We hire out plant to contractors who drive small service headings in limestone, under streets where blasting is barred. We want a compact electric tunnel roadheader; the first two must earn on a site before we order the rest, at 30 a year.

1. Cut rock up to 40 MPa, with 10 kN at the cutter in any direction.
2. From one stand, cut an arched heading at least 3.0 m across its widest part and 3.0 m high at the crown, down to the level the machine stands on.
3. Load its own spoil while cutting: 15 m³ of loose rock an hour, in lumps up to 200 mm.
4. Drop the spoil into our following belt. Its hopper rim is 1.3 m above the floor. Its front end hangs on a 34 mm pin about 2.0 m up and puts 3 kN on it.
5. Ready to travel, stay within 2.4 m wide, 2.5 m high, 11.5 m long and 10 t.
6. Travel at 20 m a minute, up and down slopes of 1 in 5, on wet floors that bear a mean 0.07 MPa.
7. Run on site services: 690 V three-phase, 80 A, from a 125 A IEC 60309 socket, and water at 15 bar. Advance 12 m before anyone moves the socket.
8. Carry a driver under a roof that holds a 100 kN slab lying along one edge. Keep the dust away from him. Put emergency stops at his place and on both sides of the discharge.
9. Our fitters must be able to change whatever wears, underground, with hand tools and a hoist. Use parts that dealers stock.
10. Price it for the middle of the market.

The maker is a mining-machinery works with plate, machining and heat-treatment shops. It has outside foundries, forges, moulders and stampers, and the usual hydraulic and electrical dealers.

---

**Standing still while something pushes sideways**

I start from the 10 kN. With the cutter fully out, its tip is about 3.07 m from the slew axis, so a side cut asks for 31 kNm. The same force turns the whole machine. On tracks alone, with friction of 0.5, an 85 kN machine on 2.26 m of track resists about 0.5 × 85 × 2.26 / 4 = 24 kNm. The cut applies about 46 kNm about the centre of mass. So the machine also needs two rear stabiliser feet and a loading apron whose lip rests on the floor.

Wheels are out. At 0.07 MPa the machine needs 1.2 m² of contact, which tyres can't give inside 2.4 m. Two tracks with 350 mm shoes give 2 × 0.35 × 2.26 = 1.58 m², or 0.054 MPa.

Once the feet are down, the tracks shouldn't have to push the cutter into the face. The boom therefore carries a 400 mm slide: a carriage with bronze bushes on two hard-chromed 80 mm bars. At 10 kN sideways the bars see about 5.6 kNm each, or 110 MPa, against a yield of about 650 for quenched and tempered 42CrMo4. Their fatigue life has still to be worked out.

For the head I weigh a transverse pair of drums against one drum in line with the boom. The pair reacts better against the machine's weight, but needs a right-angle gearbox between the drums. The in-line head takes a stock planetary reducer and can bore straight in, so I choose it and accept the side load. Its 23 picks sweep 518 mm. A 30 kW motor at 1,470 rpm through 29.4:1 gives 50 rpm and about 5.4 kNm, which is 21 kN at the picks. A slip clutch at 380 Nm protects the gears.

**Moving the boom**

- **Slew.** I need only ±32°, so two 80/45 cylinders on the turret replace a toothed ring and its motor. At 120 bar one pushes with 60 kN and the other pulls with 41 kN. At the ends of travel their levers fall to 366 and 392 mm, which leaves about 38 kNm against 31.
- **Lift.** Two 90 mm cylinders push with 229 kN at 180 bar. Their lever is shortest at the bottom, 215 mm, giving 49 kNm. There the cut asks for 29 kNm and the boom's weight for about 13. Level, the lever is 369 mm and there is plenty.
- **Slide.** One 80/45 cylinder gives 29 kN even when pulling, at 85 bar.

Counterbalance valves hold all of these. The slewing ring is a bought four-point ball ring. It wants flat seats, so the turret deck and turret base are cut 5 mm over thickness, welded, stress-relieved and only then faced.

**Getting the rock past the turret**

The spoil has to pass under the boom and end above a 1.3 m hopper. I put the conveyor down the middle between two 15 mm frame sides, climbing at 16°. A belt would be quieter and lighter. But facing down a 1 in 5 slope the incline becomes 27°, and loose rock runs back on a smooth belt. Two round-link chains with flights hold it. The chains return under the carrying deck, so the trough stays 300 mm deep. Two radial piston motors turn the drum directly at 0.35 m/s. A layer 60 mm deep across the 408 mm trough makes 31 m³/h. Two star wheels on the apron sweep the rock in.

The trough's nose is pinned to the apron and rises with it, so the trough rocks on an A-frame at the rear. A plate across the frame's front end stops lumps over about 250 mm; the tightest passage behind it, under the hose that joins the two scrubbers, is about 280 mm high. The trough's decks and floors, the apron's deck and the stars are 450 HB plate.

**Power, driver and dust**

A second 30 kW motor drives a 100 cm³ pump: 147 l/min, against 132 for travel and 120 for cutting. With two 2.2 kW fans and the reel drive the machine draws 32 + 32 + 5.2 + 1.2 = 70.4 A, or about 71 A with the 24 V supply. Each travel motor takes 66 l/min, so its hoses are 19 mm bore, at 3.9 m/s. The slide's hoses cross the lift axis, where their length doesn't change. The cutter's cable and water hose hang in a free loop from a jib on the canopy.

Driver and pump stand on the left deck, tank and electrical cabinet on the right. The canopy's outer posts stand just outside the left track, on 160 × 80 × 10 box section that passes flat over it and is propped from below. Half the slab on one post gives 50 kN × 0.44 m = 22 kNm, or about 225 MPa.

Eight nozzles wet the picks. Two fans draw air from ahead of the driver, on the far side, and blow it through wetted mesh baskets and out sideways.

**Thirty a year**

At this number I don't want patterns or dies. The structure is laser- or flame-cut S355, sawn box section and folded sheet, MAG-welded. Most pivots are bored in line after welding, because welding moves them. Shafts, drum and neck are turned, with bearing seats ground. Motors, reducer, cylinders, chains, track rollers and switchgear are bought. All nine cylinders take the same 35 mm pin, and most pivots share one 50 mm pin with a bronze bush.

The frame is welded, machined and painted first. Then come the three bolted trough sections, tracks, stabilisers, apron, turret and boom, then everything on the decks, and hoses last. For service, picks pull out of their blocks, the drum slides out rearward with its motors, and each mesh basket leaves through a door in the scrubber's side.

**Check against the brief**

1. Cutting force: the drives meet 10 kN at both ends of travel. The tracks alone fall 22 kNm short of the side cut, so what feet and apron hold on a wet floor must be worked out and then tested. 40 MPa rock is to be tested too.
2. Heading: met. It is 3.5 m at the widest and 3.4 m at the crown. With the head on the floor it still sweeps 3.2 m.
3. Spoil: the conveyor carries the rate; what the stars gather is to be tested. Lumps of 200 mm pass with the apron on the floor. With the apron fully raised the trough lifts and the gap shrinks to about 165 mm, so the driver must load with it down.
4. Following belt: met. The tail's steelwork clears 1.49 m, or 1.43 m with the apron fully raised, and a 36 mm eye takes the pin at 2.0 m. The 3 kN bends the eye's beam by 0.35 kNm, or about 11 MPa.
5. Size: met, at 2.28 m over the cable guide, 2.24 m high and 10.24 m long. The guide reaches 1.27 m to the left of the middle: 0.98 m to the cable, 0.03 for half the gap between its rollers and 0.26 for the cable's bend. I estimate 7.8 t; adding up the pieces gives 8.7 t, which I used above. Both are under 10 t, and the ballast in point 6 must keep it so.
6. Travel: the speed is met, at 25 m a minute, but a safe margin on the slope with the boom left up is missed. A 1 in 5 climb needs about 25 kN and the tracks give 58. Mean ground pressure is met, at 0.062 MPa with the full 10 t. With feet up, boom raised, trough full and belt hitched, I estimate that it tips backward at 17° against the slope's 11°. That margin is thin, so the boom travels low. Since a driver may forget, the frame's front end must also carry plate ballast. Its weight, with the boom left up, and a place for it clear of trough, hoses and apron cylinders have still to be worked out. The model that follows lacks it, and no machine goes out without it. The 8.7 t leaves out about 0.2 t of oil, 0.2 t of hoses and cables and 0.1 t of driver, so 0.8 t is free under the limit.
7. Services: running current is met, at 71 A against 80. Starting current, some seven times 32 A for each big motor, must be cleared with the site, or soft starters added. The water inlet bears 25 bar against 15; the makers must confirm oil cooler and motor jacket. The reel holds 20 m, of which the inner layer stays on, leaving about 15.8 m for the 12 m advance. The cable should be laid out behind the machine, not dragged sideways. Sooner or later it will be, and it's live. A single 60 mm roller would bend it to a radius of 30 mm, where the usual least is 7.5 times the cable's 35 mm, or 263 mm. So on each side of the guide five such rollers stand round that radius, 20° apart. The single roller that turns it up to the reel must become such an arc too.
8. Roof: met by the sums, and to be tested. The edge rail, taken as simply supported, sees 17 kNm, and the beams at front and rear see about 13. A rail of 80 × 80 × 8 box would yield at about 16 and collapse at about 20, so it might stay bent, and a beam of 80 × 80 × 6 would yield at about 13. That's too little over a man's head, so rails and beams are 120 × 80 × 8 box on edge, which yields at about 29 kNm. Dust at the seat is to be tested. Stops: met, with a fourth on the tank.
9. Service: the wear plates of trough and apron have no bolts, so bolted liners must be drawn, or the exchange of whole sections planned. Dealers haven't yet said which parts they stock. The rest is to be tried on the first two.
10. Price: not costed. Bought parts and shop hours must be added up and set against rivals' prices.

design.py (build123d, millimetres) builds the pieces and their assembly, and ends with product, the parts list, where each made piece names the folder of its shop programs. Part 1 of 8:

FILE: design.py
"""Tunnel roadheader: crawler base, slewing boom with cutter head, loading apron and a high scraper conveyor."""
import math
from bisect import bisect
from functools import cache
from itertools import accumulate

from build123d import *


SIDES = (-1, 1)  # left and right; y runs from the bumper toward the rock face
X, Y, Z = Vector(1, 0, 0), Vector(0, 1, 0), Vector(0, 0, 1)

# Pinned joints: a 40 wide eye or boss between two lugs
LUG_T, EYE_W, CLEVIS_GAP = 20, 40, 41
GRIP = CLEVIS_GAP + 2 * LUG_T
PIN_D, LUG_R, LUG_H, LUG_BASE = 35, 42, 80, 110  # cylinder pins
PIVOT_D, PIVOT_LUG_R, PIVOT_LUG_H, PIVOT_LUG_BASE = 50, 52, 100, 116
PIN_PLAY, PIN_HEAD, PIN_TAIL, END_PLAY = 0.08, 8, 8, 0.7
PIN_FLOAT, WELD_FLOAT = 3, 2  # over a welded stack before its circlip, and beside a part that swings in a weldment
SHIM_PLAY, SHIM_D = 0.5, {35: 45, 50: 62}  # DIN 988 shims are chosen at assembly to take up that float, but for this play
PIN_FLAT, PIN_STOP = 26, (40, 15, 8)  # a flat on its head and a welded stop keep a pivot's pin from turning
BOSS_D, BUSH_D, PRESS, WELD_PLAY = 100, 60, 0.09, 0.4  # a bush's bore closes by its press, and is turned that much wider
NIPPLE, NIPPLE_THREAD, GREASE_WAY = 8, 8, 6.8  # DIN 71412 A M8
SEAT_FIT = 0.03  # on the diameter of a rolling bearing's seat: m6 on shafts, N7 in the neck
CIRCLIPS = {35: (1.5, 33, 1.6), 50: (2, 47, 2.15)}  # DIN 471: thickness, groove diameter, groove width
CLIP_SEAT = 0.1  # a circlip lies against its groove's outer flank
CIRCLIP_RINGS = {35: (3.9, 5.6, 5), 50: (5.1, 6.9, 6.3)}  # DIN 471: width, height of the lugs, gap

# Hydraulic cylinders, as (closed length, stroke, bore, rod); the ends of their strokes are the stops of their axes
BARREL_WALL, EYE_D, EYE_NECK = 7.5, 70, 70
CYLINDER_BASE, PISTON, PORT_H = 30, 50, 62
CYLINDERS = {"Short": (566, 238, 80, 45), "Apron": (590, 95, 80, 45), "Slew": (1062, 480, 80, 45), "Lift": (782, 440, 90, 50), "Sump": (1005, 400, 80, 45)}

# ISO 4017 bolts, 8.8 up to M10 and 10.9 above, all set with thread-locker: pitch, across flats, head height, clearance hole
METRIC = {4: (0.7, 7, 2.8, 4.3), 5: (0.8, 8, 3.5, 5.5), 6: (1, 10, 4, 6.6), 8: (1.25, 13, 5.3, 9), 10: (1.5, 16, 6.4, 11), 12: (1.75, 18, 7.5, 13.5), 16: (2, 24, 10, 17.5), 20: (2.5, 30, 12.5, 22), 24: (3, 36, 15, 26)}
CLEAR = {size: row[3] for size, row in METRIC.items()}
WASHER = (17, 30, 3)  # ISO 7089 M16
WASHER_T = WASHER[2]
NUT_H = {16: 14.8, 20: 18}

# Main frame
FRAME_X, FRAME_T, FRAME_Y, FRAME_Z, FRAME_TOP = 232, 15, (1750, 4700), 170, 900
RAIL, RAIL_Y, RAIL_TOP = (100, 200, 10), (190, 2250), 560
CROSS_BEAM, CROSS_Y, STUB_Y, CROSS_Z = (200, 140, 8), (3000, 3600), 4150, 280
BEARER, BEARER_Y, FRAME_STEP_Y = (80, 80, 4), 2850, 3450
OUTRIGGER, OUTRIGGER_Y = (160, 80, 10), (2140, CROSS_Y[1])
KNEE_PLATE, KNEE_Z, KNEE_SPAN = (285, 10), 250, 110  # reach and thickness, foot and spacing of the two knees under the rear one
PIPE_WINDOW, PIPE_WINDOW_AT = (170, 110, 45), (2535, 380)  # the pump cable and leak lines cross the frame here
JACK_BEARER, JACK_BEARER_Y = OUTRIGGER, (1260, 1620)  # the stabilisers' towers pull on these
REAR_BEARER_Y, REAR_BEARER_END = 600, 945
HALF_WIDTH, DECK_X, DECK_Y, DECK_T, REEL_BAY = 1000, 250, (560, 3690), 5, (790, 1240)
DECK_Z = RAIL_TOP + BEARER[1]
FLOOR_Z = DECK_Z + DECK_T
TURRET_Y, TURRET_DECK, TURRET_DECK_T, TURRET_HOLE = 4450, (760, 800), 30, 480
RING_PCD, RING_BOLTS = (540, 670), 16
RING_STOCK, RING_FLATNESS, RING_RA = 5, 0.1, 3.2  # turret deck and turret base are cut so much thicker, and faced for the slew ring after welding and stress relief
SLEW_POST, SLEW_X, SLEW_Z = (140, 140, 8), 450.5, 1120
SLEW_BRACE, BRACE_Z = (80, 120, 6), 1020  # from each post down to the front outrigger; at 120 bar the stress range is 70 MPa in it and 40 at the post's foot
TROUGH_GUIDES = ((3720, 620), (4440, 410))  # pads that slide between the frame's sides
SIZING_Z = 666
# Bumper and hitch
BUMPER, BUMPER_Y, BUMPER_HALF = (160, 200, 6), 110, 425
CHEEK_T, CHEEK_TOP, CHEEK_Y = 25, 655, (0, 200)
HITCH, HITCH_POCKET, HITCH_T = (410, 190), (320, 130, 30), 50
A_FRAME_Y, A_FOOT_Z = 50, 613
# Track units
GAUGE, SPROCKET_Y, TRACK_R, SHOE_W = 1450, 2250, 260, 350
LINKS, TRACK_PITCH, RAIL_R, CHAIN_X, TRACK_BUSH_D, TOOTH_FLANK = 43, 135, 176, (20, 50), 36, 30
TRACK_BOX, TRACK_T, TRACK_Z, TRACK_Y = 110, 10, (204, 350), (2500, 4560)
ROLLER_Y, ROLLER_D, ROLLER_W, ROLLER_BOLTS = [2680 + 365 * k for k in range(5)], 120, 124, (164, 84)  # the width lies between a roller's collars
ROLLER_BAR = (TRACK_BOX - ROLLER_W / 2 - WELD_FLOAT, 20, 1640)  # the rollers' flanges turn between these bars
TOP_ROLLER_Y, TOP_ROLLER_D, TOP_ROLLER_BOLTS = 3380, 60, (160, 84)
BULKHEAD_Y, ADJUSTER_BOLTS, IDLER_BLOCK = 3690, [(-70, 0), (70, 0)], (130, 60)
GREASE_VALVE, GREASE_WINDOW = (4170, TRACK_R), (110, 64, 20)  # the tensioner's fill and relief valve, and the way to it for gun and spanner
TRACK_COVER, TRACK_COVER_BOLTS = (170, 90, 4), [(-70, 0), (70, 0)]
DRIVE_SPIGOT, DRIVE_PCD, DRIVE_BOLTS, DRIVE_PLATE_R, HUB_D, SPROCKET_PCD, SPROCKET_TEETH = 190, 232, 8, 150, 210, 250, 19
TRAVEL_T, TOP_ROLLER_FOOT, FORK_TOP, RECOIL = 30, 15, 430, 70
PIN_LINE_R = TRACK_PITCH / 2 / math.sin(2 * math.pi / SPROCKET_TEETH)  # the sprocket has two teeth to a link
WHEEL_BASE = (LINKS - SPROCKET_TEETH / 2) * TRACK_PITCH / 2
TRACK_INNER = GAUGE / 2 - TRACK_BOX
# Rear stabilisers
JACK_X, FOOT_W, HEEL_Y, HEEL_H, HEEL_LEAN, HEEL_CORNER, SOLE, SHOE_T = 740, 320, 1250, 290, 13, 70, 310, 12
JACK_PIVOT, JACK_RAM_Y, JACK_TOP_Z, LEG_X, LEG_R = (1850, 300), 1440, 810, 145, 68
JACK_BEAM, JACK_BEAM_END, TOWER, TOWER_T, JACK_HOLE = (130, 160, 8), 950, (240, 170), 12, (150, 180)
JACK_RANGE = (-20, 12)
# Apron hinge
APRON_X, APRON_PIVOT, TONGUE_R = 400, (4765, 270), 75
TONGUE_WEB = (430, 10)  # length and thickness of the web between each tongue and the frame's side

# Conveyor: the belly climbs from the apron to a knee over the A-frame, rises gently behind it, and dips into a pocket for the slack chain
KNEE, INCLINE, TAIL_RISE = (80, 1548), 16, 5.5
TROUGH_X, TROUGH_T, TROUGH_H, BELLY_T = 204, 8, 300, 6
DECK_H, TROUGH_DECK_T = 166, 8  # top of the conveying deck over the belly
FRONT_JOINT, TAIL_ROLLER_AT = 2000, 3350  # along the incline
NOSE_RUN = (300, 430)  # the sides stay low under the stars, and then rise
DECK_TONGUE, ROLLER_RIM, ROLLER_SEAL = (30, 62), 26, (50, 60, 7)  # the deck ends so far from the roller's axis, between its rims and at them; DIN 3760
REAR_JOINT, CREST, POCKET, DECK_END = 830, 1390, (-1950, 1570), (-2300, 1826)
FLANGE, FLANGE_HOLES = (60, 280), [(0, v) for v in (-100, 0, 100)]
TROUGH_OUT = TROUGH_X + TROUGH_T
# Scraper chain: DIN 22252 links 14 x 50, a flight on every sixth
LINK_D, LINK_PITCH, LINK_W, STRAND_X, FLIGHT_EVERY, FLIGHT_T = 14, 50, 46, 166, 6, 52
DRUM, DRUM_D, POCKETS, WHEEL_T, WHEEL_GAP, WHEEL_BORE, FLIGHT_ANGLE = (-2440, 1745), 135, 7, 15, 18, 100, 140
WHEEL_R = POCKETS * LINK_PITCH / math.pi
CHAIN_H = (BELLY_T + LINK_W / 2 + 2, DECK_H + LINK_W / 2 + 1)  # return and conveying run over the belly
ROLLER_H = sum(CHAIN_H) / 2
DRUM_SPLINE, DRUM_BEARING = (2, 26, 284, 350), (60, 110, 34)  # module, teeth, from, to; sealed bearing BS2-2212-2RS
# Drive frame and head frame
END_Y, DRIVE_T, SLOT_H, HOOD_Z = -2665, 20, 150, 1490
LOW_BEAM, LOW_BEAM_LENGTH, CAP_T = (120, 80, 6), 690, 8
ARM, ARM_Z, ARM_Y, ARM_DROP, FRONT_ARM, ARM_FLANGE = (160, 80, 6), 1965, (-2935, -2100), 7.5, 1130, (110, 10)
HEAD_Y, HEAD_BEAM, HITCH_EYE, SAFETY_X = -3027, (100, 60, 6), (168, 42, 36, 70), 125
SLIDE, SLIDE_T, SLIDE_BOLTS, MOTOR_BOLTS = (-130, 290, 130), 40, [(170, -100), (170, 100), (210, -100), (210, 100)], (150, 90)
SLIDE_SLOT, BAR_BOLTS, TENSION_Y, CAP_BOLTS = (150, 260), [(0, -105), (0, 105)], 330, [(-22, -62), (22, -62)]
TENSION_T, TENSION_L, TROUGH_PAD = 25, 140, 90  # the drum sets 50 back and 20 forward, more than a pair of links
MOTOR_D, MOTOR_BODY = 330, (80, 205, 250, 335)  # body from, to, cover, distributor
DRIVE_OUT = TROUGH_OUT + DRIVE_T
DRUM_SHOULDER = DRIVE_OUT - WELD_FLOAT  # the bearings' outer rings float between the motors' spigots
# A-frame and posts
A_LEG, A_TIE, A_SLEEVE_D, A_SLEEVE_L, A_HEAD_L = (60, 5), (54, 4), 70, 154, 300
ROCKER_BORE = PIVOT_D + 0.4  # the pivots of trough and A-frame only rock a few degrees: they are welded on a mandrel and run with play
A_FOOT_X, A_SPLAY, A_TIE_Z, A_PLATE_Z, A_PLATE, A_HEAD_Z, A_RIB_X = 390, 19.5, 692, 1400, (300, 80, 15), 1480, (35, 125)
POST, POST_Y, CLEAT, CLEAT_BOLTS = (100, 80, 6), 250, (100, 270, 12), [(-25, 95), (25, 80)]
POST_GUSSET, BRACKET_TIE, HOSE_TAB, HOSE_TABS = (90, 175, 10), (50, 8), (50, 60, 8, 20), ((-1100, 1700), (810, 1600))  # the tabs' places: left, right
HITCH_PIN, HITCH_PIN_AT = (34, 110), (10, 925)  # for the hitch eye; it hangs on a chain from the A-frame's head
POST_GAP = 6  # the posts guide the trough by its cleats, and catch it when the A-frame's pin is drawn

# Loading apron
APRON_BACK, APRON_SLOPE, APRON_LENGTH, APRON_T, THROAT = (4880, 466), 21, 1265, 12, (216, 400)
APRON_WALL_Z, APRON_WALL_T, APRON_RAM_Z, APRON_NOSE, APRON_RANGE = (130, 700), 15, 600, (360, 820), (-5, 12)
APRON_RIB_X, GUARD_T, SKID_Z, APRON_HOSES, BOOT_R, BOOT_T = (350, 720), 12, 50, (490, 330), 113, 8
WING_REACH = 130  # the wings slope from the deck's cut-back corners to the floor, so far ahead of them; the picks pass them at every height of the apron
DRAW_HOLE, GREASE_LINE, GREASE_POINT = 70, (4960, 340), (945, 340)  # the nose pin is drawn through the ribs, and greased from the apron's corner
STAR, STAR_R, STAR_T, STAR_ARMS, STAR_LIFT, STAR_PCD, STAR_MOTOR_PCD = (490, 450), 390, 25, 5, 14, 110, 205
# Turret
RING_D, RING_H, TURRET_BASE_T, TURRET_BACK = (490, 600, 720), 80, 40, -80
CHEEK_RIB_H, CHEEK_RIB_Y = 150, 50
BOOM_PIVOT, CHEEK_X, CHEEK_R, LIFT_BASE, LIFT_ROD = (4650, 1470), 330, 85, (150, -350), (1100, -205)
SLEW_RANGE, LIFT_RANGE, SUMP = (-32, 32), (-33, 40), 400
TURRET_Z = FRAME_TOP + TURRET_DECK_T + RING_H
# Boom, along it from its pivot
CRADLE_H, CRADLE_FLANGE, WALL_Y, BACK_T, WALL_T, WALL_R, WALL_HOLE = 110, (120, 820, 15), (185, 1150), 40, 25, 215, 350
HORN_WAIST = (130, 245)  # the back wall's shoulders rise to here, under the sump hoses
PAN_T, PAN_LIP, PAN_FLOOR, PAN_DEPTH = 6, 65, 220, 112
PAN_LAND = 10  # the walls reach so far under the pan, whose ends are welded to them from side to side
RUB_BAR, RUB_ARC = 30, 130  # the cutter's cable and water hose slide over a round bar at the foot of the back wall's hole
RUB_R = (WALL_HOLE + RUB_BAR) / 2 - 2
BAR_X, BAR_D, BAR_CAP, GUIDE_D, GUIDE_BUSH = 235, 80, (104, 12), 122, (100, 100)
GUIDE_PLAY, WIPER = 0.4, (80, 90, 7)  # the play takes up what welding moves the tubes
CARRIAGE_Y, CARRIAGE_T, CARRIAGE_R, SUMP_Z = (240, 700), 40, 200, 290
WEB_T, WEB_SLOPE, WEB_HOLE, JACKET_OUTLET = 8, 30, 50, 600  # two folded webs close the carriage to a box; their hole lies at the motor's water outlet
CUTTER_MOTOR, FLANGE_D, FLANGE_PCD, SPIGOT_D, REDUCER_D, REDUCER_RATIO = (300, 130), 340, 306, 220, 262, 29.4
BELL, CLUTCH = 200, (160, 110)  # the reducer's input bell, and the slip clutch in it
HOOD, HOOD_T, HOOD_BOLTS = (55, 145, 100, 385), 5, [(y, 82) for y in (280, 690, 1100)]  # lower edge, eaves, half the ridge's width and its height
ROD_GUARD, RAM_NOTCH = (140, 46, 600, 6), (80, 225)  # width, legs, length, thickness; half the width and the floor of its way through the front wall
NECK_Y, NECK_D, NECK_BORE, NECK_PCD, THRUST_T, COVER_PCD, COVER_T = (1390, 2000), 205, 152, 256, 30, 183, 25
TAPER, SEAL, CUTTER_SPLINE = (105, 160, 35, 26), (109, 141, 14, 3), (2.5, 38)  # bearing 32021; metal face seal: bore, seats, their depth and gap; module and teeth
COVER_SHIM_T, NECK_SEAT, NECK_NIPPLE_Y = 0.5, 45, 1700
NECK_RELIEF_Y = 1500  # air and spare grease leave the neck here, so that the gun cannot lift its seals
SEAL_LIP, SEAL_RAMP, TORIC = (140.2, 1.5, 2.8), (10, 15), (9.5, 65.9, 7.5)  # lip: bore, land and its end; ramps of seat and ring; toric: cord, radius and depth
SHAFT_Y, HEAD_SEAT, PILOT, PILOT_PLAY = (1295, 2265), 2035, 60, 0.04  # the head sits on a plain pilot, which bridges the spline's relief
BAR_THREAD, COVER_THREAD, NOSE_THREAD = 40, 24, 55  # depths of tapped holes
HEAD_R, SKIRT_Y, DOME_Y, HEAD_FACE, CAP_SPIGOT, NOSE_SINK = 145, 1935, 2215, 2287, (130, 20), (40, 2325)  # a drum that ends in a half ball
PICK_LEAN, PICK_SHOULDER, PICK_L, PICK_TWIST = 57, (20, 52), 84, 126  # the picks attack at 53 degrees
PICK_LINES = [(5 + 7 * k, 0) for k in range(13)] + [(90, 25 * k) for k in range(1, 11)]  # degrees from the axis and distance behind the dome: 32 and 25 apart
SPRAY_Y, SPRAY_TUBE, SPRAY_ARC, NOZZLE, JETS, JET_LEAN = 1890, (20, 4), 160, 6, 4, 45  # two halves
ORIFICE = 2  # eight hollow cones, with a discharge coefficient of 0.3 to 0.45, pass 25 to 37 l/min at 15 bar, and 20 at least at 10 bar
SPRAY_R = (NECK_D + SPRAY_TUBE[0]) / 2

# What stands on the decks is bolted to welded pads
PAD, PAD_T, FOOT_T, FOOT_REACH, STAND, STAND_Z = (60, 115), 16, 10, 58, (60, 60, 3), 1255
MOTOR_PAD_T, FITTING_PAD_T = 20, 8
PAD_Z = FLOOR_Z + PAD_T
FOOT_Z = PAD_Z + FOOT_T
SHEET, END_T = 3, 6
# Cabinet
CABINET_X, CABINET_Y, CABINET_TOP, HATCH_Z = (375, 1000), (610, 1100), 1330, 1126
DOOR_T, KNOB_AT, DOOR_SCREW_X, DOOR_SCREW_Z, HATCH_SCREW_Z = 5, (188, 1213), 290, (750, 1090), 1238
DOOR_BLOCK, DOOR_FOAM, DOOR_WINDOW, HATCH_WINDOW = (24, 24, 10), (13, 14), (528, 410, 900), (300, 140, 1226)
JUNCTION_AT, WATER_VALVE_AT, EARTH_AT = (730, 1000), (730, 770), (600, 880)
EARTH_WASHER, RAIL_WASHER = (8.4, 15, 0.8), (5.3, 10, 1)  # DIN 6798 for M8 and ISO 7089 for M5
ALARM, ALARM_AT, ALARM_SCREWS = (105, 100, 48), (131, 703), [(-35, 24), (35, 24)]
CABINET_BOLTS, PANEL, PANEL_Z, PANEL_BOLTS, RAIL_AT, DIN_RAILS = (440, 280), (520, 400, 5), 900, (490, 300), ((0, 100), (-95, -95)), (470, 300)
ISOLATOR, ISOLATOR_AT, ISOLATOR_WAY, ISOLATOR_SCREWS = (130, 240, 130), (900, 1120), (50, 55), (90, 80)  # on the front wall; the size and height of its cable way
TRANSIT_AT, TRANSIT, TRANSIT_BOLTS, TRANSIT_PITCH = (0, 200), 160, (184, 184), 50
BOARD, BOARD_AT, SPACER_H = (160, 100, 1.6), (150, -95), 10
BOARD_HOLES = [(u, s * 45) for u in (-75, 8.5, 75) for s in SIDES]  # the middle pair stands between two terminals
BOARD_SCREWS = [(BOARD_AT[0] + u, BOARD_AT[1] + v) for u, v in BOARD_HOLES]
CHANNELS = {"cutter": 0.3, "pump and dump valve": 1.5, "fans": 0.4, "reel": 0.2, "lamps": 3, "horn": 1}  # amperes of the board's outputs
CABINET_MID = (sum(CABINET_X) / 2, sum(CABINET_Y) / 2, (PAD_Z + CABINET_TOP) / 2)
CABINET_W, CABINET_D, CABINET_H = CABINET_X[1] - CABINET_X[0] - 2 * END_T, CABINET_Y[1] - CABINET_Y[0], CABINET_TOP - PAD_Z
# Dust scrubbers
SCRUBBER_X, SCRUBBER_Y, SCRUBBER_Z, SCRUBBER_T = (340, 990), (1110, 1810), (1335, 2010), 2
DUCT, DUCT_AT, ELBOW_R, GORES, SLEEVE_L = (470, 2), (640, 1760), 275, 6, 25
STAND_X, STAND_Y, STAND_BEAM = (400, 750), (1150, 1620), 540
OUTLET_D, INLET_D, DEMISTER_PCD, FAN_PCD, FAN_L, BALANCE = 380, 452, 420, 484, 300, (90, 3, 40)
SCRUBBER_CLEATS = (-790, -490)
DUCT_SCREWS, DEMISTER_L = 8, 480  # 3 m/s through the basket's mesh
SCRUBBER_WINDOW, SCRUBBER_RIM, SCRUBBER_DOOR_T = (580, 520), (30, 8), 4  # the basket comes out through the outer wall
BASKET_GUIDE, GUIDE_ARC = (208, 224, 244), 140  # radii of lip, seat and rim of the rebate that holds the far side of its flange
SUCTION_X, SUCTION_Y, SUCTION_Z, SUCTION_WAIST = 900, (2200, 2550), (1500, 2020), (340, 1840)  # a box joins both fans to one duct
COLLAR_L, INTAKE_Y, DUCT_POSTS, SADDLE = 125, 4200, ((-440, 2290), (440, 2290), (DUCT_AT[0], 3330)), (200, 60, 10)  # the intake lies 1.2 m ahead of the driver, on the far side
SCRUBBER_W, SCRUBBER_L, SCRUBBER_H = SCRUBBER_X[1] - SCRUBBER_X[0], SCRUBBER_Y[1] - SCRUBBER_Y[0] - 2 * END_T, SCRUBBER_Z[1] - SCRUBBER_Z[0]
# Cable reel and fairlead
REEL_AT, REEL_X, REEL_R, RING_TUBE, HOOP_R, SPOKE, SPOKES = (780, 980), (-1055, -910), 446, (28, 2), 325, (22, 2), 8
HOOP_BAR, HOOP_ARC, SPOKE_COPE = (20, 10), 359.9, 6
PLUG_D, PLUG_AT = 130, (-870, -2500)
REEL_BARREL, REEL_DISC_T, REEL_PCD, REEL_DRIVE_PCD, CABLE_D = (400, 3), 8, 76, 175, 35
CABLE_HOLE, BARREL_SHANK = 45, 4.5
REEL_BOX_X, REEL_BOX_Y, REEL_BOX_Z, REEL_END_T, REEL_FEET = (-830, -355), (610, 1000), (740, 1085), 10, ((-750, -400), (648, 965))
REEL_WINDOW, REEL_COVER_BOLTS, HORN_Y = (300, 280), (345, 200), 950
GUIDE_W, GUIDE_Y, GUIDE_Z, GUIDE_PLATE, GUIDE_ROLLER_D, GUIDE_GAP = 223, 340, (396, 576), (90, 10), 60, 56
GUIDE_BEND, GUIDE_STEPS = 263, (0, 20, 40, 60, 80)  # the cable's least radius, 7.5 times its diameter, and the places of the rollers round it, in degrees
GUIDE_X = [(sum(REEL_X) + s * GUIDE_W) / 2 for s in SIDES]  # in line with the reel: the fleet angle is 3 degrees at most, and the cable clears the rings by 14
GUIDE_ARM, GUIDE_ARM_Z, LEAD_ROLLER, ARM_LUG = (150, 100, 4), 540, (420, 540), (-800, 430, 90)  # the cable rises to the reel round the lead roller; the lug's place and height
GUIDE_EDGE, LASHING_EYE, LASHING_AT = 5, (55, 60), (480, 440)  # the plates' edges are rounded for the cable; radius and hole; y and z
BOX_STRIP, BOX_SCREWS = (28, 6), [(-780, 1025), (-390, 770)]
REEL_BOX_W, REEL_BOX_D, REEL_BOX_H = REEL_BOX_X[1] - REEL_BOX_X[0] - REEL_END_T - END_T, REEL_BOX_Y[1] - REEL_BOX_Y[0], REEL_BOX_Z[1] - REEL_BOX_Z[0]
REEL_FACE = REEL_BOX_X[0] - 2
# Power pack
PUMP_AT, MOTOR_H, MOTOR_FEET, MOTOR_PCD = (-720, 2350), 200, (318, 305), 350  # IEC 200L, B35
TANK_X, TANK_Y, TANK_H, TANK_T, SUCTION = (480, 990), (1780, 2780), 500, 4, (-130, -165)
LID, LID_AT, LID_RIM, GASKET, BAFFLE = (360, 400, 6), (290, 170), (30, 10), (2, 1.7), (-70, 340)  # clean-out; the gasket free and squeezed; the baffle's place and height
DRAIN_AT, DRAIN_BOSS = (60, -220), (50, 50, 16)
LEAK_Y, LEAK_Z, LEAK_BOSS, LEAK_THREAD, LEAK_BORE = (1960, 2040), 830, (60, 60, 16), 27, 19  # leak oil of pump and motors enters past the filter, 250 under the oil's level
FILTER_AT, FILLER_AT, STOP_AT, FLOW_AT, COOLER_AT, COOLER_FEET = (100, -300), (300, -300), (85, 420), (400, 420), (800, 3220), (150, 360)
# Driver's stand
SEAT_AT, SEAT_BOLTS, CONSOLE_AT, CONSOLE = (-760, 2900), (260, 260), (-650, 3510), (520, 260, 8)
CONSOLE_Z, PILLAR_X = 1340, -300  # the console hangs from one pillar inboard: 700 over the deck, 250 over the cushion and 260 ahead of it, with 770 for the knees
VALVES, VALVE_PITCH, VALVE_AT, VALVE_BOLTS, STATION_AT, STATION_BOLTS, AMMETER_AT = 11, 38, 55, (478, 70), (-72, -85), (340, 0), (186, -85)
VALVE_BOSS, TRACK_VALVE_BOSS = 24, 32  # round a section's ports, and round the G 3/4 ports of the two track sections
VALVE_FOOT = 13  # the bank's bolts end inside the console, clear of the arm under it
SECTIONS = {name: k for k, name in enumerate(("conveyor", "left star", "right star", "apron", "left stabiliser", "right stabiliser", "left track", "right track", "slew", "lift", "sump"))}
MONITOR, MONITOR_AT = (200, 130, 35), (-660, 3500)  # under the roof, in the driver's view
CANOPY_X, CANOPY_Y, ROOF_X, ROOF_Y, ROOF_Z, ROOF_T = (-960, 320), OUTRIGGER_Y, (-1000, 480), (2040, 3710), 2226, 6
CANOPY, MIDDLE_RAIL, CANOPY_FOOT, CANOPY_BOLTS = (80, 80, 6), -480, (80, 180, 16), [(0, -68), (0, 68)]
CANOPY_RAIL = (80, 120, 8)  # rails and beams, on edge: a slab of 100 kN along one edge puts 17 kNm on a rail
JIB_TIP, CLEAT_H, CLEAT_WAYS, POST_CLEAT_Z = 4040, 25, {"cable": (-18, 30), "water": (22, 18)}, 1500  # the boom's cable and water hose hang from a jib; their places and sizes in a cleat
SCREEN_X, SCREEN_Y, SCREEN_H, SCREEN_LIP = -271, (2620, 3490), 1000, 50  # between the driver and the scraper chain
LIGHT_BAR, LIGHT_BOLTS, LIGHTS = (235, 50, 50), [(-80, 0), (80, 0)], [(125, 2070), (160, 2600), (200, 3675), (-700, 3675)]
TAIL_STOP = (-1900, 1800)  # a stop button on each side of the tail

# Hoses and cables: where their bundles run
HOSE_D, BUNDLE, PORT_LEAD = 18, 20, 65
DROP_Y, CROSSING, CHANNEL, LANE, DECK_WAY = 3750, (3300, 420), (320, 450), (272, 700), (380, 2500)
TRAVEL_HOSE_D, TRAVEL_PITCH, TRAVEL_BEND = 30, 35, 120  # to the travel motors, ISO 18752 DN 19, 210 bar: diameter, spacing and bend radius
TRAVEL_DROP_Y, TRAVEL_SLANT_Z, TRAVEL_DIP_Y = 3860, (1030, 790), (2830, 2580)  # where they come down, slant in to the frame and dip to the motors
TRAVEL_LANE_X, TRAVEL_LANE_Z = FRAME_X + FRAME_T + 20, (540, 370)  # beside the frame; the left pair's height and the right pair's
SUCTION_HOSE_D, SUCTION_BEND, SUCTION_WAY = 64, 200, (2570, 730)  # SAE 100 R4, DN 51: diameter, bend radius, and where it crosses under the trough
SLACK_Y = 350


# ---------------------------------------------------------------- stock, sketch features and fasteners

def polar(r, angle, centre=(0, 0)):
    return centre[0] + r * math.cos(math.radians(angle)), centre[1] + r * math.sin(math.radians(angle))


def circle_of(count, pcd, start=0.0, centre=(0, 0)):
    return [polar(pcd / 2, start + 360 * k / count, centre) for k in range(count)]


def corners_of(w, h, centre=(0, 0)):
    return [(centre[0] + i * w / 2, centre[1] + j * h / 2) for i in SIDES for j in SIDES]


def tan(angle):
    return math.tan(math.radians(angle))


def nose(before, centre, r, after):
    """Corners of a counter-clockwise outline that runs from a point round a circle to the next."""
    def touch(p, way):
        dx, dy = p[0] - centre[0], p[1] - centre[1]
        return polar(r, math.degrees(math.atan2(dy, dx) + way * math.acos(r / math.hypot(dx, dy))), centre)
    return [before, touch(before, 1), touch(after, -1), after]


def outline(*points):
    Polygon(*points, align=None)


def discs(d, *centres):
    with Locations(*centres):
        Circle(d / 2)


def holes(d, *centres):
    with Locations(*centres):
        Circle(d / 2, mode=Mode.SUBTRACT)


def window(w, h, r, *centres):
    with Locations(*centres):
        RectangleRounded(w, h, r, mode=Mode.SUBTRACT)


def block(x0, x1, y0, y1, z0, z1, mode=Mode.ADD):
    with Locations(((x0 + x1) / 2, (y0 + y1) / 2, (z0 + z1) / 2)):
        Box(abs(x1 - x0), abs(y1 - y0), abs(z1 - z0), mode=mode)


def rounds(d, start, end, *centres, plane=Plane.XY, mode=Mode.ADD):
    """Cylinders square to a plane, from start to end along its normal."""
    with Locations(*[Location(plane) * Pos(u, v, (start + end) / 2) for u, v in centres or [(0, 0)]]):
        Cylinder(d / 2, abs(end - start), mode=mode)


def bores(d, start, end, *centres, plane=Plane.XY):
    rounds(d, start, end, *centres, plane=plane, mode=Mode.SUBTRACT)


def flat(w, h, thickness, d=0, centres=()):
    """A rectangular plate about its middle, with holes of one size."""
    with BuildPart() as plate:
        with BuildSketch():
            Rectangle(w, h)
            if centres:
                holes(d, *centres)
        extrude(amount=thickness)
    return plate.part


def profiled(points, thickness, d=0, centres=()):
    """A plate with a straight-sided outline, with holes of one size."""
    with BuildPart() as plate:
        with BuildSketch():
            outline(*points)
            if centres:
                holes(d, *centres)
        extrude(amount=thickness)
    return plate.part


def revolved(*points):
    """A profile of (r, z) turned about z."""
    with BuildPart() as body:
        with BuildSketch(Plane.XZ):
            outline(*points)
        revolve(axis=Axis.Z)
    return body.part


def sawn(section, length, start=0.0, end=0.0):
    """Box section (w, h, wall) or tube (d, wall) along z; start and end are mitres across its width."""
    with BuildPart() as bar:
        with BuildSketch(Plane.XY.offset(-section[0])):
            if len(section) == 3:
                w, h, wall = section
                RectangleRounded(w, h, 2 * wall)
                RectangleRounded(w - 2 * wall, h - 2 * wall, wall, mode=Mode.SUBTRACT)
            else:
                Circle(section[0] / 2)
                Circle(section[0] / 2 - section[1], mode=Mode.SUBTRACT)
        extrude(amount=length + 2 * section[0])
        split(bisect_by=Plane((0, 0, 0), z_dir=(-tan(start), 0, 1)))
        split(bisect_by=Plane((0, 0, length), z_dir=(tan(end), 0, -1)))
    return bar.part


def folded(points, thickness, width):
    """A strip folded about y. points: its underside in x and z, the first leg on z = 0; the inner radius is two thicknesses."""
    under = [Vector(*p) for p in points]
    normals = [Z.cross((b - a).normalized()) for a, b in zip(under, under[1:])]
    mitres = [(m + n) / (1 + m.dot(n)) for m, n in zip(normals[:1] + normals, normals + normals[-1:])]
    over = [p + m * thickness for p, m in zip(under, mitres)]
    with BuildPart() as strip:
        with BuildSketch(Plane.XZ) as section:
            outline(*[(p.X, p.Y) for p in under + over[::-1]])
            for k in range(1, len(under) - 1):
                up = normals[k - 1].cross(normals[k]).Z > 0
                fillet(section.vertices().sort_by_distance(under[k])[0], thickness * (3 if up else 2))
                fillet(section.vertices().sort_by_distance(over[k])[0], thickness * (2 if up else 3))
        extrude(amount=width / 2, both=True)
    return strip.part


def spline_outline(module, teeth, play=0.0):
    """Corners of an involute spline, 20 degrees, a tooth on +x; with play, of the hub that takes it."""
    pitch_r = module * teeth / 2
    base = pitch_r * math.cos(math.radians(20))
    involute = lambda r: math.tan(a := math.acos(min(base / r, 1))) - a
    half = lambda r: math.degrees(math.pi / 2 / teeth + involute(pitch_r) - involute(r) + play / r)
    radii = [pitch_r - module * (1 if play else 1.25), pitch_r - 0.3 * module, pitch_r + 0.4 * module, pitch_r + module + 2 * play]
    return [polar(r, 360 * k / teeth + way * half(r)) for k in range(teeth) for way in SIDES for r in radii[::-way]]


def spline(module, teeth, start, end, play=0.0):
    """A splined length along z."""
    with BuildPart() as length:
        with BuildSketch(Plane.XY.offset(start)):
            outline(*spline_outline(module, teeth, play))
        extrude(amount=end - start)
    return length.part


@cache
def make_bolt(size, length):
    _, flats, head, _ = METRIC[size]
    with BuildPart() as bolt:
        with BuildSketch():
            RegularPolygon(flats / 2, 6, major_radius=False)
        extrude(amount=head)
        rounds(size, -length, 0)
    return bolt.part


def washer(bore=WASHER[0], d=WASHER[1], thickness=WASHER_T):
    return revolved((bore / 2, 0), (d / 2, 0), (d / 2, thickness), (bore / 2, thickness))


@cache
def make_nut(size):
    with BuildPart() as nut:
        with BuildSketch():
            RegularPolygon(METRIC[size][1] / 2, 6, major_radius=False)
            holes(size, (0, 0))
        extrude(amount=NUT_H[size])
    return nut.part


# ---------------------------------------------------------------- lugs, pins, bushes and cylinders

def lug(d, r, height, base):
    with BuildPart() as plate:
        with BuildSketch():
            outline(*nose((base / 2, -height), (0, 0), r, (-base / 2, -height)))
            Circle(r)
            holes(d, (0, 0))
        extrude(amount=LUG_T)
    return plate.part


def make_lug():
    return lug(PIN_D, LUG_R, LUG_H, LUG_BASE)


def make_pivot_lug():
    return lug(PIVOT_D, PIVOT_LUG_R, PIVOT_LUG_H, PIVOT_LUG_BASE)


def pin(d, grip):
    """A headed pin with a DIN 471 groove and a lead-in; the head bears at z = 0."""
    _, root, width = CIRCLIPS[d]
    r, head, groove, tip = (d - PIN_PLAY) / 2, d / 2 + 6, grip + PIN_FLOAT, grip + PIN_FLOAT + PIN_TAIL
    return revolved((0, -PIN_HEAD), (head - 1, -PIN_HEAD), (head, 1 - PIN_HEAD), (head, 0), (r, 0), (r, groove), (root / 2, groove), (root / 2, groove + width),
                    (r, groove + width), (r, tip - 3), (r - 1.5, tip), (0, tip))


def make_cylinder_pin():
    return pin(PIN_D, GRIP)


def greased_pin(grip, outlet, fed=-PIN_HEAD):
    """A nipple in the end at z = fed feeds a cross hole this far down the shank."""
    with BuildPart() as shaft:
        add(pin(PIVOT_D, grip))
        block(-PIVOT_D, PIVOT_D, -PIVOT_D, -PIN_FLAT, -PIN_HEAD, 0, Mode.SUBTRACT)
        bores(NIPPLE, fed - NIPPLE_THREAD, fed + NIPPLE_THREAD)
        bores(GREASE_WAY, fed, outlet)
        bores(NIPPLE, -PIVOT_D, PIVOT_D, (0, outlet), plane=Plane.YZ)
    return shaft.part


def make_pivot_pin():
    return greased_pin(GRIP, GRIP / 2)


def make_pin_stop():
    return flat(*PIN_STOP)


def make_grease_nipple():
    with BuildPart() as nipple:
        with BuildSketch():
            RegularPolygon(4.5, 6, major_radius=False)
        extrude(amount=3)
        add(revolved((0, -5.5), (NIPPLE / 2, -5.5), (NIPPLE / 2, 4), (2.3, 6), (3.25, 8), (2, 10.5), (0, 10.5)))
    return nipple.part


def make_grease_relief():
    """Body and sprung plunger as one piece."""
    with BuildPart() as valve:
        with BuildSketch():
            RegularPolygon(5.5, 6, major_radius=False)
        extrude(amount=5)
        rounds(NIPPLE, -5.5, 7)
    return valve.part


def make_grease_elbow():
    """For a 6 mm grease line, which leaves along +x."""
    with BuildPart() as elbow:
        block(-6, 6, -6, 6, 0, 16)
        rounds(NIPPLE, -5.5, 0)
        rounds(9, 5, 18, (0, 10), plane=Plane.YZ)
    return elbow.part


def grease_port(r, z):
    """A tapped hole from the bore of a tube to its outside, of radius r, on +y."""
    bores(GREASE_WAY, -r, 0, (0, z), plane=Plane.XZ)
    bores(NIPPLE, -r, NIPPLE_THREAD - r, (0, z), plane=Plane.XZ)


def circlip(d):
    thickness, root, _ = CIRCLIPS[d]
    wide, ear, gap = CIRCLIP_RINGS[d]
    with BuildPart() as clip:
        with BuildSketch():
            discs(root + 1.6 * wide, (0, 0.2 * wide))
            with Locations((0, -root / 2)):
                Rectangle(gap + 10, 2 * ear)
            Circle(root / 2 + ear, mode=Mode.INTERSECT)
            holes(root, (0, 0))
            holes(2.5, *[(s * (gap + 5) / 2, -root / 2 - 0.4 * ear) for s in SIDES])
            with Locations((0, -root / 2)):
                Rectangle(gap, d / 2, mode=Mode.SUBTRACT)
        extrude(amount=thickness)
    return clip.part


def make_cylinder_circlip():
    return circlip(PIN_D)


def make_pivot_circlip():
    return circlip(PIVOT_D)


def shim(d, room):
    """A pack of DIN 988 rings, as one."""
    inner, outer, thickness = d / 2 + 0.1, SHIM_D[d] / 2, room - SHIM_PLAY
    return revolved((inner, 0), (outer, 0), (outer, thickness), (inner, thickness))


def make_cylinder_shim():
    return shim(PIN_D, PIN_FLOAT)


def make_pivot_shim():
    return shim(PIVOT_D, PIN_FLOAT)


def sleeve(inner, outer, length, lead=0.5):
    """A plain ring with all four edges chamfered."""
    a, b = inner / 2, outer / 2
    return revolved((a + lead, 0), (b - lead, 0), (b, lead), (b, length - lead), (b - lead, length), (a + lead, length), (a, length - lead), (a, lead))


def make_pivot_boss(stock=0.0):
    """stock: what is left in the bore, to be bored in line after welding."""
    inner, outer, lead = BUSH_D / 2, BOSS_D / 2, 0.5
    end = [(inner - stock, lead + stock), (inner + lead, 0), (outer - lead, 0), (outer, lead)]
    return revolved(*end, *[(r, EYE_W - z) for r, z in end[::-1]])


def make_pivot_bush():
    return sleeve(PIVOT_D + PRESS, BUSH_D + PRESS, EYE_W)


def cylinder_eye(x, way):
    with BuildPart() as eye:
        with BuildSketch(Plane.XZ):
            discs(EYE_D, (x, 0))
            with Locations((x + way * EYE_NECK / 2, 0)):
                Rectangle(EYE_NECK, 0.7 * EYE_D)
            holes(PIN_D, (x, 0))
        extrude(amount=EYE_W / 2, both=True)
    return eye.part


def cylinder_ports(kind):
    """The ends of the bore, where the two G 1/2 ports lie."""
    return EYE_NECK + CYLINDER_BASE, EYE_NECK + CYLINDER_BASE + PISTON + CYLINDERS[kind][1]


def cylinder_barrel(kind):
    """The base pin lies along y at the origin, the rod points to +x, the ports face +z."""
    closed, _, bore, rod = CYLINDERS[kind]
    front = closed - EYE_NECK - 10
    with BuildPart() as barrel:
        rounds(bore + 2 * BARREL_WALL, EYE_NECK, front, plane=Plane.YZ)
        chamfer(barrel.edges().filter_by(GeomType.CIRCLE), 3)
        rounds(bore + 2 * BARREL_WALL + 6, front - 45, front - 10, plane=Plane.YZ)
        rounds(32, 0, PORT_H, *[(x, 0) for x in cylinder_ports(kind)])
        bores(bore, *cylinder_ports(kind), plane=Plane.YZ)
        bores(rod + 0.1, EYE_NECK + CYLINDER_BASE, front, plane=Plane.YZ)
        add(cylinder_eye(0, 1))
    return barrel.part


def cylinder_rod(kind):
    (closed, _, bore, d), tail = CYLINDERS[kind], EYE_NECK + CYLINDER_BASE
    with BuildPart() as rod:
        rounds(bore - 0.1, tail, tail + PISTON, plane=Plane.YZ)
        rounds(d, tail, closed - EYE_NECK + 2, plane=Plane.YZ)
        add(cylinder_eye(closed, -1))
    return rod.part


def make_short_barrel():
    return cylinder_barrel("Short")


def make_short_rod():
    return cylinder_rod("Short")


# ---------------------------------------------------------------- main frame

def make_frame_side():
    (rear, front), step, (back, tip) = FRAME_Y, FRAME_STEP_Y, (TURRET_Y + s * TURRET_DECK[1] / 2 for s in SIDES)
    with BuildPart() as plate:
        with BuildSketch():
            outline((rear, RAIL_TOP - RAIL[1]), (rear + 500, FRAME_Z), (front, FRAME_Z), (front, FRAME_TOP - 170), (tip, FRAME_TOP - 40), (tip, FRAME_TOP), (back - 100, FRAME_TOP),
                    (step, FLOOR_Z + 35), (step - 300, RAIL_TOP), (rear, RAIL_TOP))
            window(CROSS_BEAM[0] + WELD_PLAY, CROSS_BEAM[1] + WELD_PLAY, 2 * CROSS_BEAM[2], *[(y, CROSS_Z) for y in CROSS_Y])
            window(*PIPE_WINDOW, PIPE_WINDOW_AT)
            window(300, 130, 50, (TURRET_Y - 100, FRAME_TOP - 130))
            window(280, 150, 50, CROSSING)
        extrude(amount=FRAME_T)
    return plate.part


def make_rail():
    return sawn(RAIL, RAIL_Y[1] - RAIL_Y[0])


def make_cross_beam():
    return sawn(CROSS_BEAM, 2 * TRACK_INNER)


def make_stub_beam():
    return sawn(CROSS_BEAM, TRACK_INNER - FRAME_X - FRAME_T)


def make_bearer():
    return sawn(BEARER, 2 * HALF_WIDTH)


def make_jack_bearer():
    return sawn(JACK_BEARER, 2 * HALF_WIDTH)


def make_rear_bearer():
    """Its left end carries the fairlead's arm."""
    return sawn(BEARER, REAR_BEARER_END - GUIDE_X[1])


def make_front_bearer():
    return sawn(OUTRIGGER, HALF_WIDTH - FRAME_X - FRAME_T)


def make_bearer_prop():
    """Stands a front bearer on the cross beam, just inside the track."""
    return sawn(SLEW_POST, RAIL_TOP - CROSS_Z - CROSS_BEAM[1] / 2)


def make_outrigger():
    return sawn(OUTRIGGER, 2 * HALF_WIDTH)


def make_outrigger_knee():
    """x runs out from the frame's side."""
    reach, thickness = KNEE_PLATE
    return profiled([(0, KNEE_Z), (25, KNEE_Z), (reach, RAIL_TOP - 25), (reach, RAIL_TOP), (0, RAIL_TOP)], thickness)


def make_frame_web():
    """Takes a knee's thrust across to the other side of the frame, between the rails and under them."""
    inner, under = FRAME_X - RAIL[0], RAIL_TOP - RAIL[1]
    half = [(FRAME_X, KNEE_Z), (FRAME_X, under), (inner, under), (inner, RAIL_TOP)]
    return profiled([*half, *[(-x, z) for x, z in half[::-1]]], KNEE_PLATE[1])


def deck(side):
    """Seen from above; the left one has a bay for the reel."""
    rear, front = DECK_Y
    edge = [(REEL_BAY[0], rear), REEL_BAY, (HALF_WIDTH, REEL_BAY[1])] if side < 0 else [(HALF_WIDTH, rear)]
    with BuildPart() as plate:
        with BuildSketch():
            outline(*[(side * x, y) for x, y in [(DECK_X, rear), *edge, (HALF_WIDTH, front), (DECK_X, front)]])
            window(*JACK_HOLE, 30, (side * JACK_X, JACK_RAM_Y))
            window(SLEW_POST[0] + WELD_PLAY, SLEW_POST[1] + WELD_PLAY, 2 * SLEW_POST[2], (side * SLEW_X, CROSS_Y[0]))
            window(160, 220, 30, (side * DECK_WAY[0], DECK_WAY[1]))
        extrude(amount=DECK_T)
    return plate.part


def make_left_deck():
    return deck(-1)


def make_right_deck():
    return deck(1)


def make_turret_deck():
    with BuildPart() as plate:
        with BuildSketch():
            RectangleRounded(*TURRET_DECK, 120)
            holes(TURRET_HOLE, (0, 0))
            holes(16, *circle_of(RING_BOLTS, RING_PCD[1], 180 / RING_BOLTS))
        extrude(amount=TURRET_DECK_T)
    return plate.part


def make_sizing_plate():
    """Ties the frame's sides together over the conveyor."""
    return flat(2 * FRAME_X, FRAME_TOP - SIZING_Z, LUG_T)


def make_slew_post():
    return sawn(SLEW_POST, SLEW_Z + 70 - CROSS_Z - CROSS_BEAM[1] / 2)

BRACE_FOOT = Vector(0, OUTRIGGER_Y[1] - 10, FLOOR_Z)
BRACE_RUN = Vector(0, CROSS_Y[0] + SLEW_POST[1] / 2, BRACE_Z) - BRACE_FOOT
BRACE_SLOPE = BRACE_RUN.get_angle(-Y)


def make_slew_brace():
    return sawn(SLEW_BRACE, BRACE_RUN.length, BRACE_SLOPE - 90, BRACE_SLOPE)


def make_apron_tongue():
    rear, face, low, high = STUB_Y - CROSS_BEAM[0] / 2 + 20, STUB_Y + CROSS_BEAM[0] / 2, CROSS_Z - CROSS_BEAM[1] / 2, CROSS_Z + CROSS_BEAM[1] / 2
    with BuildPart() as plate:
        with BuildSketch():
            outline((rear, low), (rear, low - 30), *nose((face + 40, low - 60), APRON_PIVOT, TONGUE_R, (face, high)), (face, low))
            discs(2 * TONGUE_R, APRON_PIVOT)
            holes(BOSS_D + WELD_PLAY, APRON_PIVOT)
        extrude(amount=LUG_T)
    return plate.part


def make_tongue_web():
    """Lies level with the apron's hinge, and takes its side loads into the frame."""
    return flat(APRON_X - LUG_T / 2 - FRAME_X - FRAME_T, *TONGUE_WEB)


def make_bumper():
    return sawn(BUMPER, 2 * BUMPER_HALF)


def make_bumper_cheek():
    (rear, front), low = CHEEK_Y, RAIL_TOP - BUMPER[1] - 5
    with BuildPart() as plate:
        with BuildSketch() as sketch:
            outline((rear, low), (front, low), (front, RAIL_TOP + 10), (2 * A_FRAME_Y, CHEEK_TOP), (rear, CHEEK_TOP))
            fillet(sketch.vertices().group_by(Axis.Y)[-1], 30)
            holes(PIVOT_D, (A_FRAME_Y, A_FOOT_Z))
        extrude(amount=CHEEK_T)
    return plate.part


def make_hitch():
    with BuildPart() as plate:
        with BuildSketch():
            RectangleRounded(*HITCH, 8)
            window(*HITCH_POCKET, (0, -5))
        extrude(amount=HITCH_T)
    return plate.part


# ---------------------------------------------------------------- track units

def make_track_side():
    """Its deep upper prong bears on the idler's slide block."""
    (rear, front), (low, high), slot = TRACK_Y, TRACK_Z, IDLER_BLOCK[1] + 1
    root, step = SPROCKET_Y + WHEEL_BASE + 40 - IDLER_BLOCK[0] - RECOIL, 2 * TOP_ROLLER_Y - rear
    with BuildPart() as plate:
        with BuildSketch():
            outline((rear, low), (front, low), (front, high - 30), (front - 130, FORK_TOP), (step + 80, FORK_TOP), (step, high), (rear, high))
            with Locations((front, TRACK_R)):
                SlotCenterToCenter(2 * (front - root), slot, mode=Mode.SUBTRACT)
        extrude(amount=TRACK_T)
    return plate.part


def make_outer_track_side():
    with BuildPart() as plate:
        add(make_track_side())
        with BuildSketch():
            with Locations(GREASE_VALVE):
                RectangleRounded(*GREASE_WINDOW)
            discs(8, *[(GREASE_VALVE[0] + u, GREASE_VALVE[1] + v) for u, v in TRACK_COVER_BOLTS])
        extrude(amount=TRACK_T, mode=Mode.SUBTRACT)
    return plate.part


def make_track_cover():
    return case_end(*TRACK_COVER, (CLEAR[8], TRACK_COVER_BOLTS))


def make_track_top():
    return flat(2 * TRACK_BOX - TRACK_T, 2 * (TOP_ROLLER_Y - TRACK_Y[0]), TRACK_T, 10, corners_of(*TOP_ROLLER_BOLTS))


def make_roller_bar():
    offset = ROLLER_BOLTS[0] / 2 - TRACK_BOX + ROLLER_BAR[0] / 2
    return flat(ROLLER_BAR[0], ROLLER_BAR[2], ROLLER_BAR[1], 12, [(offset, y - ROLLER_Y[2] + s * ROLLER_BOLTS[1] / 2) for y in ROLLER_Y for s in SIDES])


def make_bulkhead():
    middle = sum(TRACK_Z) / 2
    return flat(2 * (TRACK_BOX - TRACK_T), TRACK_Z[1] - TRACK_Z[0], LUG_T, CLEAR[16], [(u, TRACK_R - middle) for u, _ in ADJUSTER_BOLTS])


def make_travel_plate():
    low, high = (z - TRACK_R for z in TRACK_Z)
    with BuildPart() as plate:
        with BuildSketch():
            outline(*nose((450, high - 10), (0, 0), DRIVE_PLATE_R, (450, low + 10)))
            Circle(DRIVE_PLATE_R)
            holes(DRIVE_SPIGOT, (0, 0))
            holes(CLEAR[16], *circle_of(DRIVE_BOLTS, DRIVE_PCD))
        extrude(amount=TRAVEL_T)
    return plate.part


def make_travel_motor():
    """Piston motor, brake and spindle of the final drive; z runs outboard from the track's middle."""
    face = -TRACK_BOX
    with BuildPart() as motor:
        add(revolved((0, face - 130), (70, face - 130), (88, face - 110), (88, face - TRAVEL_T), (DRIVE_SPIGOT / 2 - 0.03, face - TRAVEL_T + 2), (DRIVE_SPIGOT / 2 - 0.03, face), (135, face), (135, face + 24),
                     (79.95, face + 24), (79.95, 40), (24, 40), (24, 120), (0, 120)))
        block(-50, 50, -40, 40, face - 160, face - 130)
        bores(16, face, face + 24, *circle_of(DRIVE_BOLTS, DRIVE_PCD))
    return motor.part


def make_travel_hub():
    """Ring gear, planets and cover; teeth are left plain."""
    inner, r = 25 - TRACK_BOX, HUB_D / 2 - 0.03
    with BuildPart() as hub:
        add(revolved((80, inner), (r, inner), (r, -40), (140, -40), (140, -16), (r, -16), (r, 140), (r - 8, 150), (0, 150), (0, 121), (86, 121), (86, 41), (80, 41)))
        rounds(62.5, 60, 121, *circle_of(3, 111.5))
        rounds(14, 150, 156, *circle_of(10, 165))
        bores(16, -40, -16, *circle_of(DRIVE_BOLTS, SPROCKET_PCD))
    return hub.part


def make_sprocket():
    seat = TRACK_BUSH_D / 2 + 0.2
    foot = polar(seat, 90 + TOOTH_FLANK)
    tip = polar(2 * seat, TOOTH_FLANK, foot)
    with BuildPart() as wheel:
        with BuildSketch(Plane.XY.offset(-16)):
            Circle(PIN_LINE_R + 12)
            with PolarLocations(PIN_LINE_R, SPROCKET_TEETH, 180):
                Circle(seat, mode=Mode.SUBTRACT)
                Polygon((foot[0], -foot[1]), (tip[0], -tip[1]), tip, foot, align=None, mode=Mode.SUBTRACT)
            holes(HUB_D, (0, 0))
            holes(CLEAR[16], *circle_of(DRIVE_BOLTS, SPROCKET_PCD))
        extrude(amount=32)
    return wheel.part


def track_pins():
    """The chain's pins, a pitch apart, from the rearmost over the top and round; one link stands upright in front of the idler."""
    step, pins = math.degrees(2 * math.asin(TRACK_PITCH / 2 / PIN_LINE_R)), [Vector(-PIN_LINE_R, 0)]
    ends = [Vector(*polar(PIN_LINE_R, step * (k + 0.5), (WHEEL_BASE, 0))) for k in (1, 0)]
    pins += [Vector(*polar(PIN_LINE_R, 180 - step * k)) for k in (1, 2)]
    start = pins[-1].X + math.sqrt(TRACK_PITCH ** 2 - (PIN_LINE_R - pins[-1].Y) ** 2)
    pins += [Vector(start + k * TRACK_PITCH, PIN_LINE_R) for k in range(LINKS // 2 - 4)] + ends
    return pins + [Vector(p.X, -p.Y) for p in pins[::-1]]


def make_track_chain():
    """Links, bushes and triple-grouser shoes as one closed band about the sprocket's axis."""
    pins = track_pins()
    links = [Location((a + b) / 2, math.degrees(math.atan2((b - a).Y, (b - a).X))) for a, b in zip(pins, pins[1:])]
    tip = TRACK_R - PIN_LINE_R
    grousers = [p for u in (45, 0, -45) for p in ((u + 9, tip - 16), (u + 5, tip), (u - 5, tip), (u - 9, tip - 16))]
    with BuildPart() as chain:
        with BuildSketch(*[Plane.XY.offset(z) for z in (-CHAIN_X[1], CHAIN_X[0])]):
            with Locations((WHEEL_BASE / 2, 0)):
                SlotCenterToCenter(WHEEL_BASE, 2 * (PIN_LINE_R + 12))
                SlotCenterToCenter(WHEEL_BASE, 2 * RAIL_R, mode=Mode.SUBTRACT)
            with Locations(*links):
                outline((-50, 5), (50, 5), (40, tip - 22), (-40, tip - 22))
        extrude(amount=CHAIN_X[1] - CHAIN_X[0])
        with BuildSketch():
            with Locations(*links):
                outline((-63, tip - 24), (63, tip - 24), (63, tip - 16), *grousers, (-63, tip - 16))
        extrude(amount=SHOE_W / 2, both=True)
        rounds(TRACK_BUSH_D, -CHAIN_X[0] - 1, CHAIN_X[0] + 1, *[(p.X, p.Y) for p in pins[:-1]])
        rounds(TRACK_BUSH_D / 2, -CHAIN_X[1] - 3, CHAIN_X[1] + 3, *[(p.X, p.Y) for p in pins[:-1]])
    return chain.part


def make_roller_axle():
    """Axle and collars of a bottom roller; z lies along it, y up."""
    top, inner = TRACK_Z[0] - ROLLER_BAR[1] - (TRACK_R - RAIL_R + ROLLER_D / 2), ROLLER_W / 2
    with BuildPart() as axle:
        rounds(39.9, -inner, inner)
        for s in SIDES:
            rounds(54, s * inner, s * (TRACK_BOX - 2))
            block(-56, 56, top - 20, top, s * inner, s * (TRACK_BOX - 2))
        bores(CLEAR[12], -top - 1, 0, *corners_of(*ROLLER_BOLTS[::-1]), plane=Plane.XZ)
    return axle.part


def make_roller():
    r, half, rail = ROLLER_D / 2, ROLLER_W / 2 - 0.5, CHAIN_X[1] + 4
    return revolved((20, -half), (r + 10, -half), (r + 10, -rail - 1), (r, -rail), (r, -15), (r - 10, -10), (r - 10, 10), (r, 15), (r, rail), (r + 10, rail + 1), (r + 10, half), (20, half))


def make_top_roller_axle():
    low = TRACK_Z[1] + TRACK_T - (TRACK_R + RAIL_R - TOP_ROLLER_D / 2)
    with BuildPart() as axle:
        rounds(24.9, -62, 62)
        for s in SIDES:
            block(-22, 22, low, 20, s * 62, s * 98)
            block(-55, 55, low, low + TOP_ROLLER_FOOT, s * 62, s * 98)
        bores(CLEAR[10], 0, -low, *corners_of(*TOP_ROLLER_BOLTS[::-1]), plane=Plane.XZ)
    return axle.part


def make_top_roller():
    return sleeve(25, TOP_ROLLER_D, 123, 2)


def make_idler_yoke():
    """Axle, slide blocks, yoke, recoil spring and grease cylinder; x runs forward, z outboard along the axle. The coils are plain rings."""
    back, half, valve = BULKHEAD_Y - SPROCKET_Y - WHEEL_BASE, IDLER_BLOCK[1] / 2, (GREASE_VALVE[0] - SPROCKET_Y - WHEEL_BASE, 0)
    with BuildPart() as yoke:
        rounds(49.9, -62, 62)
        for s in SIDES:
            block(-IDLER_BLOCK[0] + 40, 40, -half, half, s * 62, s * (TRACK_BOX + 8))
            block(-240, -80, -25, 25, s * 62, s * 92)
        block(-240, -210, -42, 42, -92, 92)
        block(back, back + 25, -45, 45, -92, 92)
        rounds(56, back, -230, plane=Plane.YZ)
        rounds(76, -380, -240, plane=Plane.YZ)
        with BuildSketch():
            with Locations(valve):
                RegularPolygon(9.5, 6, major_radius=False)
        extrude(amount=72)
        rounds(7, 72, 86, valve)
        for k in range(12):
            rounds(98, back + 30 + 32 * k, back + 52 + 32 * k, plane=Plane.YZ)
        bores(16, back, back + 25, *[(v, u) for u, v in ADJUSTER_BOLTS], plane=Plane.YZ)
    return yoke.part
